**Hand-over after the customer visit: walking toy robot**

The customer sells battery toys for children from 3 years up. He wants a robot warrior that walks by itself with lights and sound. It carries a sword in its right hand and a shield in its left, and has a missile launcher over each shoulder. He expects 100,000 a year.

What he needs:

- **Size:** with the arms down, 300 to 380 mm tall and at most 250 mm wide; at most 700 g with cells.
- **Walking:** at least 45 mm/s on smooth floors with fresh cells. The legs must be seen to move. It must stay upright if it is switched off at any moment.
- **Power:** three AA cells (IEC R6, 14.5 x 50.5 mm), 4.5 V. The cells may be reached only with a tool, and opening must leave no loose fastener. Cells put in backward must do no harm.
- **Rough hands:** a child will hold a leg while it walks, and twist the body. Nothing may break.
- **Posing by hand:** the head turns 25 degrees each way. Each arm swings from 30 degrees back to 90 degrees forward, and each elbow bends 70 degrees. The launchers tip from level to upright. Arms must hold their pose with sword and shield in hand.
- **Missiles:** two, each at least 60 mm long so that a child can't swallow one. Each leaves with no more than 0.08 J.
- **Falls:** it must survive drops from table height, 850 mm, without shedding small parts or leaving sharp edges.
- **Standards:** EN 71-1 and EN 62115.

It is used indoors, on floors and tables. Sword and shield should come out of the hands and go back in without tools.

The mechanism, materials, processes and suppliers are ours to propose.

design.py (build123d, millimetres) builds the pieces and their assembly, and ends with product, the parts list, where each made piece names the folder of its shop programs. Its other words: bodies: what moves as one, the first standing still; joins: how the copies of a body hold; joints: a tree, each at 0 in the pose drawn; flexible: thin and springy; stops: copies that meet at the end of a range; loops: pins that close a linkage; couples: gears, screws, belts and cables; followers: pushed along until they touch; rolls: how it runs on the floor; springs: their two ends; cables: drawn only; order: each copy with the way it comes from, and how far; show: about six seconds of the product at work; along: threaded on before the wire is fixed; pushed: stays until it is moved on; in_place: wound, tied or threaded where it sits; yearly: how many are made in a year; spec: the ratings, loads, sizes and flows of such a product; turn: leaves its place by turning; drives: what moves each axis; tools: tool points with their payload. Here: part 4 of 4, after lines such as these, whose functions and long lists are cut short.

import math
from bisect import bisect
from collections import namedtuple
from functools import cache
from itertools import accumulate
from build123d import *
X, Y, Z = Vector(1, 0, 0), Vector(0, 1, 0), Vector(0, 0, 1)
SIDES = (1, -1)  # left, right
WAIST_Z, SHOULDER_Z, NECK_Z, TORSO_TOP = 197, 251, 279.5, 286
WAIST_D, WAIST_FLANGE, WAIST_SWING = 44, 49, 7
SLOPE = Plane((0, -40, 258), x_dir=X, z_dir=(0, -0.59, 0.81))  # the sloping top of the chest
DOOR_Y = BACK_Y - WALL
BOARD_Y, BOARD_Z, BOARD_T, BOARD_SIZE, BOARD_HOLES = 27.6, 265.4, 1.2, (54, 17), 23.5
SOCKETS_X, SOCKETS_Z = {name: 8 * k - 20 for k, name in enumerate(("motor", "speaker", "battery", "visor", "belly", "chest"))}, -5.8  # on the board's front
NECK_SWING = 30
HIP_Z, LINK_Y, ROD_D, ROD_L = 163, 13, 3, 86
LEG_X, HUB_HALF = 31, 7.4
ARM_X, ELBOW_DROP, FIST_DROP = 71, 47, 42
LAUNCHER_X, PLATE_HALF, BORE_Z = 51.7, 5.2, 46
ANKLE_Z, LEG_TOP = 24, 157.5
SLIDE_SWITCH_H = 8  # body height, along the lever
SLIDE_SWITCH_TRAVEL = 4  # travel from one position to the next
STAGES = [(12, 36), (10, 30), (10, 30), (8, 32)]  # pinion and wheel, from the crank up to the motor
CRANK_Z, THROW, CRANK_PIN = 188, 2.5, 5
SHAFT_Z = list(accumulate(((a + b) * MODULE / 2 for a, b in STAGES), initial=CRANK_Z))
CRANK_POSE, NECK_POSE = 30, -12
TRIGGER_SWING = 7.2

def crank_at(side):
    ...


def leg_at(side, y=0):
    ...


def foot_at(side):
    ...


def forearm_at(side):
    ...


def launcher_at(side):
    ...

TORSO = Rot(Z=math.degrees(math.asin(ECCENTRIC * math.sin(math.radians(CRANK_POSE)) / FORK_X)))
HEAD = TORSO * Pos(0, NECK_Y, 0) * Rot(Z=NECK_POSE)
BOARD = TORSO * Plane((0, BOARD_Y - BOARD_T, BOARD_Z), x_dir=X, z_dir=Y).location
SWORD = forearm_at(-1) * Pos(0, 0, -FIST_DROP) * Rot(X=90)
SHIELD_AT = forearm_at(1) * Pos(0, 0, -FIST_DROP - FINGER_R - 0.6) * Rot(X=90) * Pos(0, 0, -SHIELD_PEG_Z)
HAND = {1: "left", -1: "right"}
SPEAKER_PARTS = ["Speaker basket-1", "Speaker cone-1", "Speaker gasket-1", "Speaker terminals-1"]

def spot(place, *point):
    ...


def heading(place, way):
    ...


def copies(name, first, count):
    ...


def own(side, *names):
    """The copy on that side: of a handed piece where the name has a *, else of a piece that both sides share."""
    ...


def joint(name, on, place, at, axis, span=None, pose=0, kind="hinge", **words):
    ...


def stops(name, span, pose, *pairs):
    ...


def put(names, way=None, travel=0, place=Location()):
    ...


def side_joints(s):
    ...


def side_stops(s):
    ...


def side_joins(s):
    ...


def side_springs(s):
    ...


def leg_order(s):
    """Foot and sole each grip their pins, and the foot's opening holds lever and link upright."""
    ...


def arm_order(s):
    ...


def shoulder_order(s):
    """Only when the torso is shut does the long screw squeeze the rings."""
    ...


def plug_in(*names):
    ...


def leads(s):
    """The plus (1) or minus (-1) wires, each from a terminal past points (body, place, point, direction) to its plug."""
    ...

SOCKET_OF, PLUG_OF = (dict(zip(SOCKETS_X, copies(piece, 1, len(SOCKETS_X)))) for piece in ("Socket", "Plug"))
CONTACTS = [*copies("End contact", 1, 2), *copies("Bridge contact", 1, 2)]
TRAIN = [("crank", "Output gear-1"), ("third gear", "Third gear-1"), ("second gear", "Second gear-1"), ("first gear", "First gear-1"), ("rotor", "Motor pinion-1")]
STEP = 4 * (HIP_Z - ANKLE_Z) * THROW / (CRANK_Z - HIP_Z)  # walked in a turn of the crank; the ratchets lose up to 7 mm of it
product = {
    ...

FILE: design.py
    "joins": [
        ["Motor pinion-1", "Motor shaft-1", "press"], ["Clutch-1", "Crankshaft-1", "press"], ["Speaker gasket-1", "Pelvis back-1", "glue"], ["Switch body-1", "Board-1", "solder"],
        ["Chest lens-1", "Torso front-1", "glue"], ["Belly lens-1", "Torso front-1", "glue"], ["Visor-1", "Helmet front-1", "glue"],
        ["LED-1", "Chest lens-1", "glue"], ["LED-2", "Belly lens-1", "glue"], ["LED-3", "Visor-1", "glue"],
        *[join for name in SOCKETS_X for join in ([SOCKET_OF[name], "Board-1", "solder"], [PLUG_OF[name], SOCKET_OF[name], "press"])],
        *[[copy, half, "press"] for copy in copies("Hip rod", 1, 2) for half in ("Gearbox case-1", "Gearbox lid-1")],  # a light grip, until the pelvis shuts them in
        *side_joins(1), *side_joins(-1),
    ],
    # The crank swings the waist 5 degrees each way; by hand it goes on to its stops, and the fork's stem gives
    "joints": [
        *[joint(name, "frame", Location(), (0, 0, z), X) for (name, _), z in zip(TRAIN, SHAFT_Z)],
        joint("waist", "frame", TORSO, (0, 0, WAIST_Z), Z, (-WAIST_SWING, WAIST_SWING), TORSO.orientation.Z),
        joint("neck", "waist", HEAD, (0, 0, NECK_Z), Z, (-NECK_SWING, NECK_SWING), NECK_POSE, holds_by=["Neck ring-1", "Torso back-1"]),
        joint("switch", "waist", BOARD, (0, 0, BOARD_T + SLIDE_SWITCH_H), X, (0, SLIDE_SWITCH_TRAVEL), kind="slide"),
        *side_joints(1), *side_joints(-1),
        joint("missile", "left launcher", launcher_at(1), (0, 0, BORE_Z), -Y, (0, 55), kind="slide", comes_out=True, after={"left trigger": TRIGGER_SWING}),
    ],
    "stops": [
        *stops("waist", (-WAIST_SWING, WAIST_SWING), TORSO.orientation.Z, *[["Torso back-1", "Pelvis back-1"]] * 2),
        *stops("neck", (-NECK_SWING, NECK_SWING), NECK_POSE, *[["Helmet back-1", "Torso back-1"]] * 2),
        *stops("switch", (0, SLIDE_SWITCH_TRAVEL), 0, *[["Switch lever-1", "Switch body-1"]] * 2),
        *side_stops(1), *side_stops(-1),
    ],
    "loops": [loop for s in SIDES for loop in (
        {"between": [f"{HAND[s]} hip", "crank"], "type": "slot", "at": spot(crank_at(s), LEG_X, 0, THROW), "axis": [1, 0, 0], "along": heading(leg_at(s), Z)},
        {"between": [f"{HAND[s]} link", f"{HAND[s]} ankle"], "at": spot(foot_at(s), 0, LINK_Y, ANKLE_Z), "axis": [1, 0, 0]})],
    "couples": [{"follows": fast, "drive": slow, "ratio": -wheel / pinion, "between": [a, b]} for (slow, b), (fast, a), (pinion, wheel) in zip(TRAIN, TRAIN[1:], STAGES)],
    "followers": [
        {"joint": "waist", "between": ["Waist fork-1", "Crank-1"], "pushed": True},
        {"joint": "left plunger", "between": ["Plunger-1", "Missile-1"], "toward": 1},
        *[{"joint": f"{HAND[s]} pawl", "between": own(s, "Pawl", "Ratchet roller"), "toward": 1} for s in SIDES],
    ],
    "rolls": {"along": [0, -1, 0], "wheels": [[f"{HAND[s]} {end} roller", *own(s, wheel)] for s in SIDES for end, wheel in (("toe", "Roller"), ("heel", "Tyre"))]},
    "springs": [*side_springs(1), *side_springs(-1)],
    "drives": [{"joint": "crank", "by": ["Motor-1", "Motor shaft-1"], "rated": 0.05, "peak": 0.08, "speed": 390}],
    "tools": [{"on": "Right forearm outer-1", "at": spot(forearm_at(-1), 0, 0, -FIST_DROP), "payload_kg": 0.012}, {"on": "Left forearm outer-1", "at": spot(forearm_at(1), 0, 0, -FIST_DROP), "payload_kg": 0.012}],
    # One rail: 4.5 V from three AA cells, 0.75 A at most, through the resettable fuse F1 and the slide switch SW1, which cuts everything;
    # MOSFET Q3 blocks a set of cells reversed as a whole, but not one reversed cell among three. Each pair of leads is soldered to its unit beforehand, and plugs into the board's front.
    # Forks on the gearbox and in the neck pinch the pairs that cross a joint, and a loop of 40 mm or more lies between fork and plug.
    # Motor, 0.25 A running and 0.75 A stalled: MOSFET Q1 with flyback diode D1; its pair of wires runs up beside the gearbox.
    # Speaker, 8 ohm: transistor Q2; its pair comes up through the waist. Belly, chest and visor LEDs, 18 mA each: pins of U1
    # through R3 to R5; the visor's pair runs through the neck. There are no sensors, encoders or brakes.
    "cables": [*leads(1), *leads(-1)],
    "order": [
        put(["Gearbox case-1"]), put(["Crank-2"], -X, 15),
        {"group": "shaft", "steps": [put(["Crankshaft-1"]), put(["Clutch-1"], -X, 30)]}, put(["@shaft"], X, 60), put(["Output gear-1"], X, 45), put(["Clutch spring-1"], X, 45),
        put(copies("Gear pin", 1, 3), X, 30), put(["Third gear-1"], X, 25), put(["Second gear-1"], X, 25),
        {"group": "motor", "steps": [put(["Motor-1", "Motor shaft-1"]), put(["Motor pinion-1"], X, 10)]}, put(["@motor"], X, 45),
        put(["First gear-1"], X, 25), put(["Gearbox lid-1"], X, 25), put(copies("Body screw", 4, 3), X, 20), put(["Crank-1"], X, 25),
        put(["Waist fork-1"], X, 25, TORSO), put(copies("Hip rod", 1, 2), X, 75),
        *leg_order(1), *leg_order(-1),
        {"group": "pelvis back", "steps": [put(["Pelvis back-1"]), put(SPEAKER_PARTS, -Y, 45)]}, put(["@pelvis back"], Y, 70),
        put(["Pelvis front-1"], -Y, 60), put(copies("Body screw", 1, 3), Y, 45),
        {"group": "back", "steps": [
            put(["Torso back-1"]), put(CONTACTS, Y, 30, TORSO),
            {"group": "board", "steps": [put(["Board-1"]), put(["Switch body-1", "Switch lever-1"], Y, 10, TORSO), put([*SOCKET_OF.values()], -Y, 8, TORSO)]},
            put(["@board"], -Y, 60, TORSO), put(copies("Small screw", 1, 2), -Y, 15, TORSO), plug_in("battery")]},
        put(["@back"], Y, 70, TORSO), plug_in("motor", "speaker"),
        {"group": "head", "steps": [
            put(["Helmet front-1"]), {"group": "visor", "steps": [put(["Visor-1"]), put(["LED-3"], Y, 12, HEAD)]}, put(["@visor"], Y, 35, HEAD),
            put(["Antenna-1"], Y, 15, HEAD), {"put": ["Boom-1"], "path": [heading(HEAD, Y * 2.5), heading(HEAD, -X * 35)]}, put(["Helmet back-1"], Y, 30, HEAD), put(copies("Body screw", 23, 2), Y, 35, HEAD),
            {"put": ["Neck ring-1"], "in_place": "opened"}]},  # the ring is whole, and is stretched over the flange
        put(["@head"], -Y, 70, TORSO), plug_in("visor"),
        *arm_order(1), *arm_order(-1),
        {"group": "front", "steps": [
            put(["Torso front-1"]), {"group": "chest lens", "steps": [put(["Chest lens-1"]), put(["LED-1"], -Z, 12, TORSO * SLOPE.location)]}, put(["@chest lens"], Z, 25, TORSO * SLOPE.location),
            {"group": "belly lens", "steps": [put(["Belly lens-1"]), put(["LED-2"], Y, 12, TORSO)]}, put(["@belly lens"], Y, 45, TORSO)]},
        plug_in("belly", "chest"), put(["@front"], -Y, 130, TORSO), put(copies("Body screw", 19, 4), Y, 65, TORSO),
        *shoulder_order(1), *shoulder_order(-1),
        {"group": "sword", "steps": [put(["Sword outer-1"]), put(["Sword inner-1"], X, 10, SWORD), put(["Small screw-3", "Tip screw-1"], X, 12, SWORD)]}, put(["@sword"], Z, 30, SWORD),
        put(["Shield-1"], -Y, 20, SHIELD_AT),
        put(copies("Cell", 1, 3), Y, 25, TORSO),
        {**put(["Battery door-1"], Y, 15, TORSO), "path": [heading(TORSO, Vector(0, 0.5, -2.6)), heading(TORSO, Y * 15)], "turn": {"at": spot(TORSO, 0, DOOR_Y, 256), "axis": heading(TORSO, X), "angle": 8}},
        put(["Door screw-1"], Y, 15, TORSO),
    ],
    "show": [
        {"move": {"switch": SLIDE_SWITCH_TRAVEL}, "seconds": 0.3}, {"light": True, "seconds": 0.3},
        {"move": {"crank": 1080, "roll": round(3 * STEP)}, "seconds": 2.8, "steady": True},
        {"move": {"right shoulder": 90, "right elbow": -45, "left shoulder": -45, "left elbow": 35, "neck": 35, "right launcher": 45}, "seconds": 1},
        {"move": {"right shoulder": 20, "right elbow": -20, "neck": 0}, "seconds": 0.6},
        {"move": {"left trigger": TRIGGER_SWING}, "seconds": 0.3}, {"move": {"missile": 55}, "seconds": 0.4},
    ],
    "spec": {"grams": 680, "size": [None, None, 340], "volts": 4.5},
}
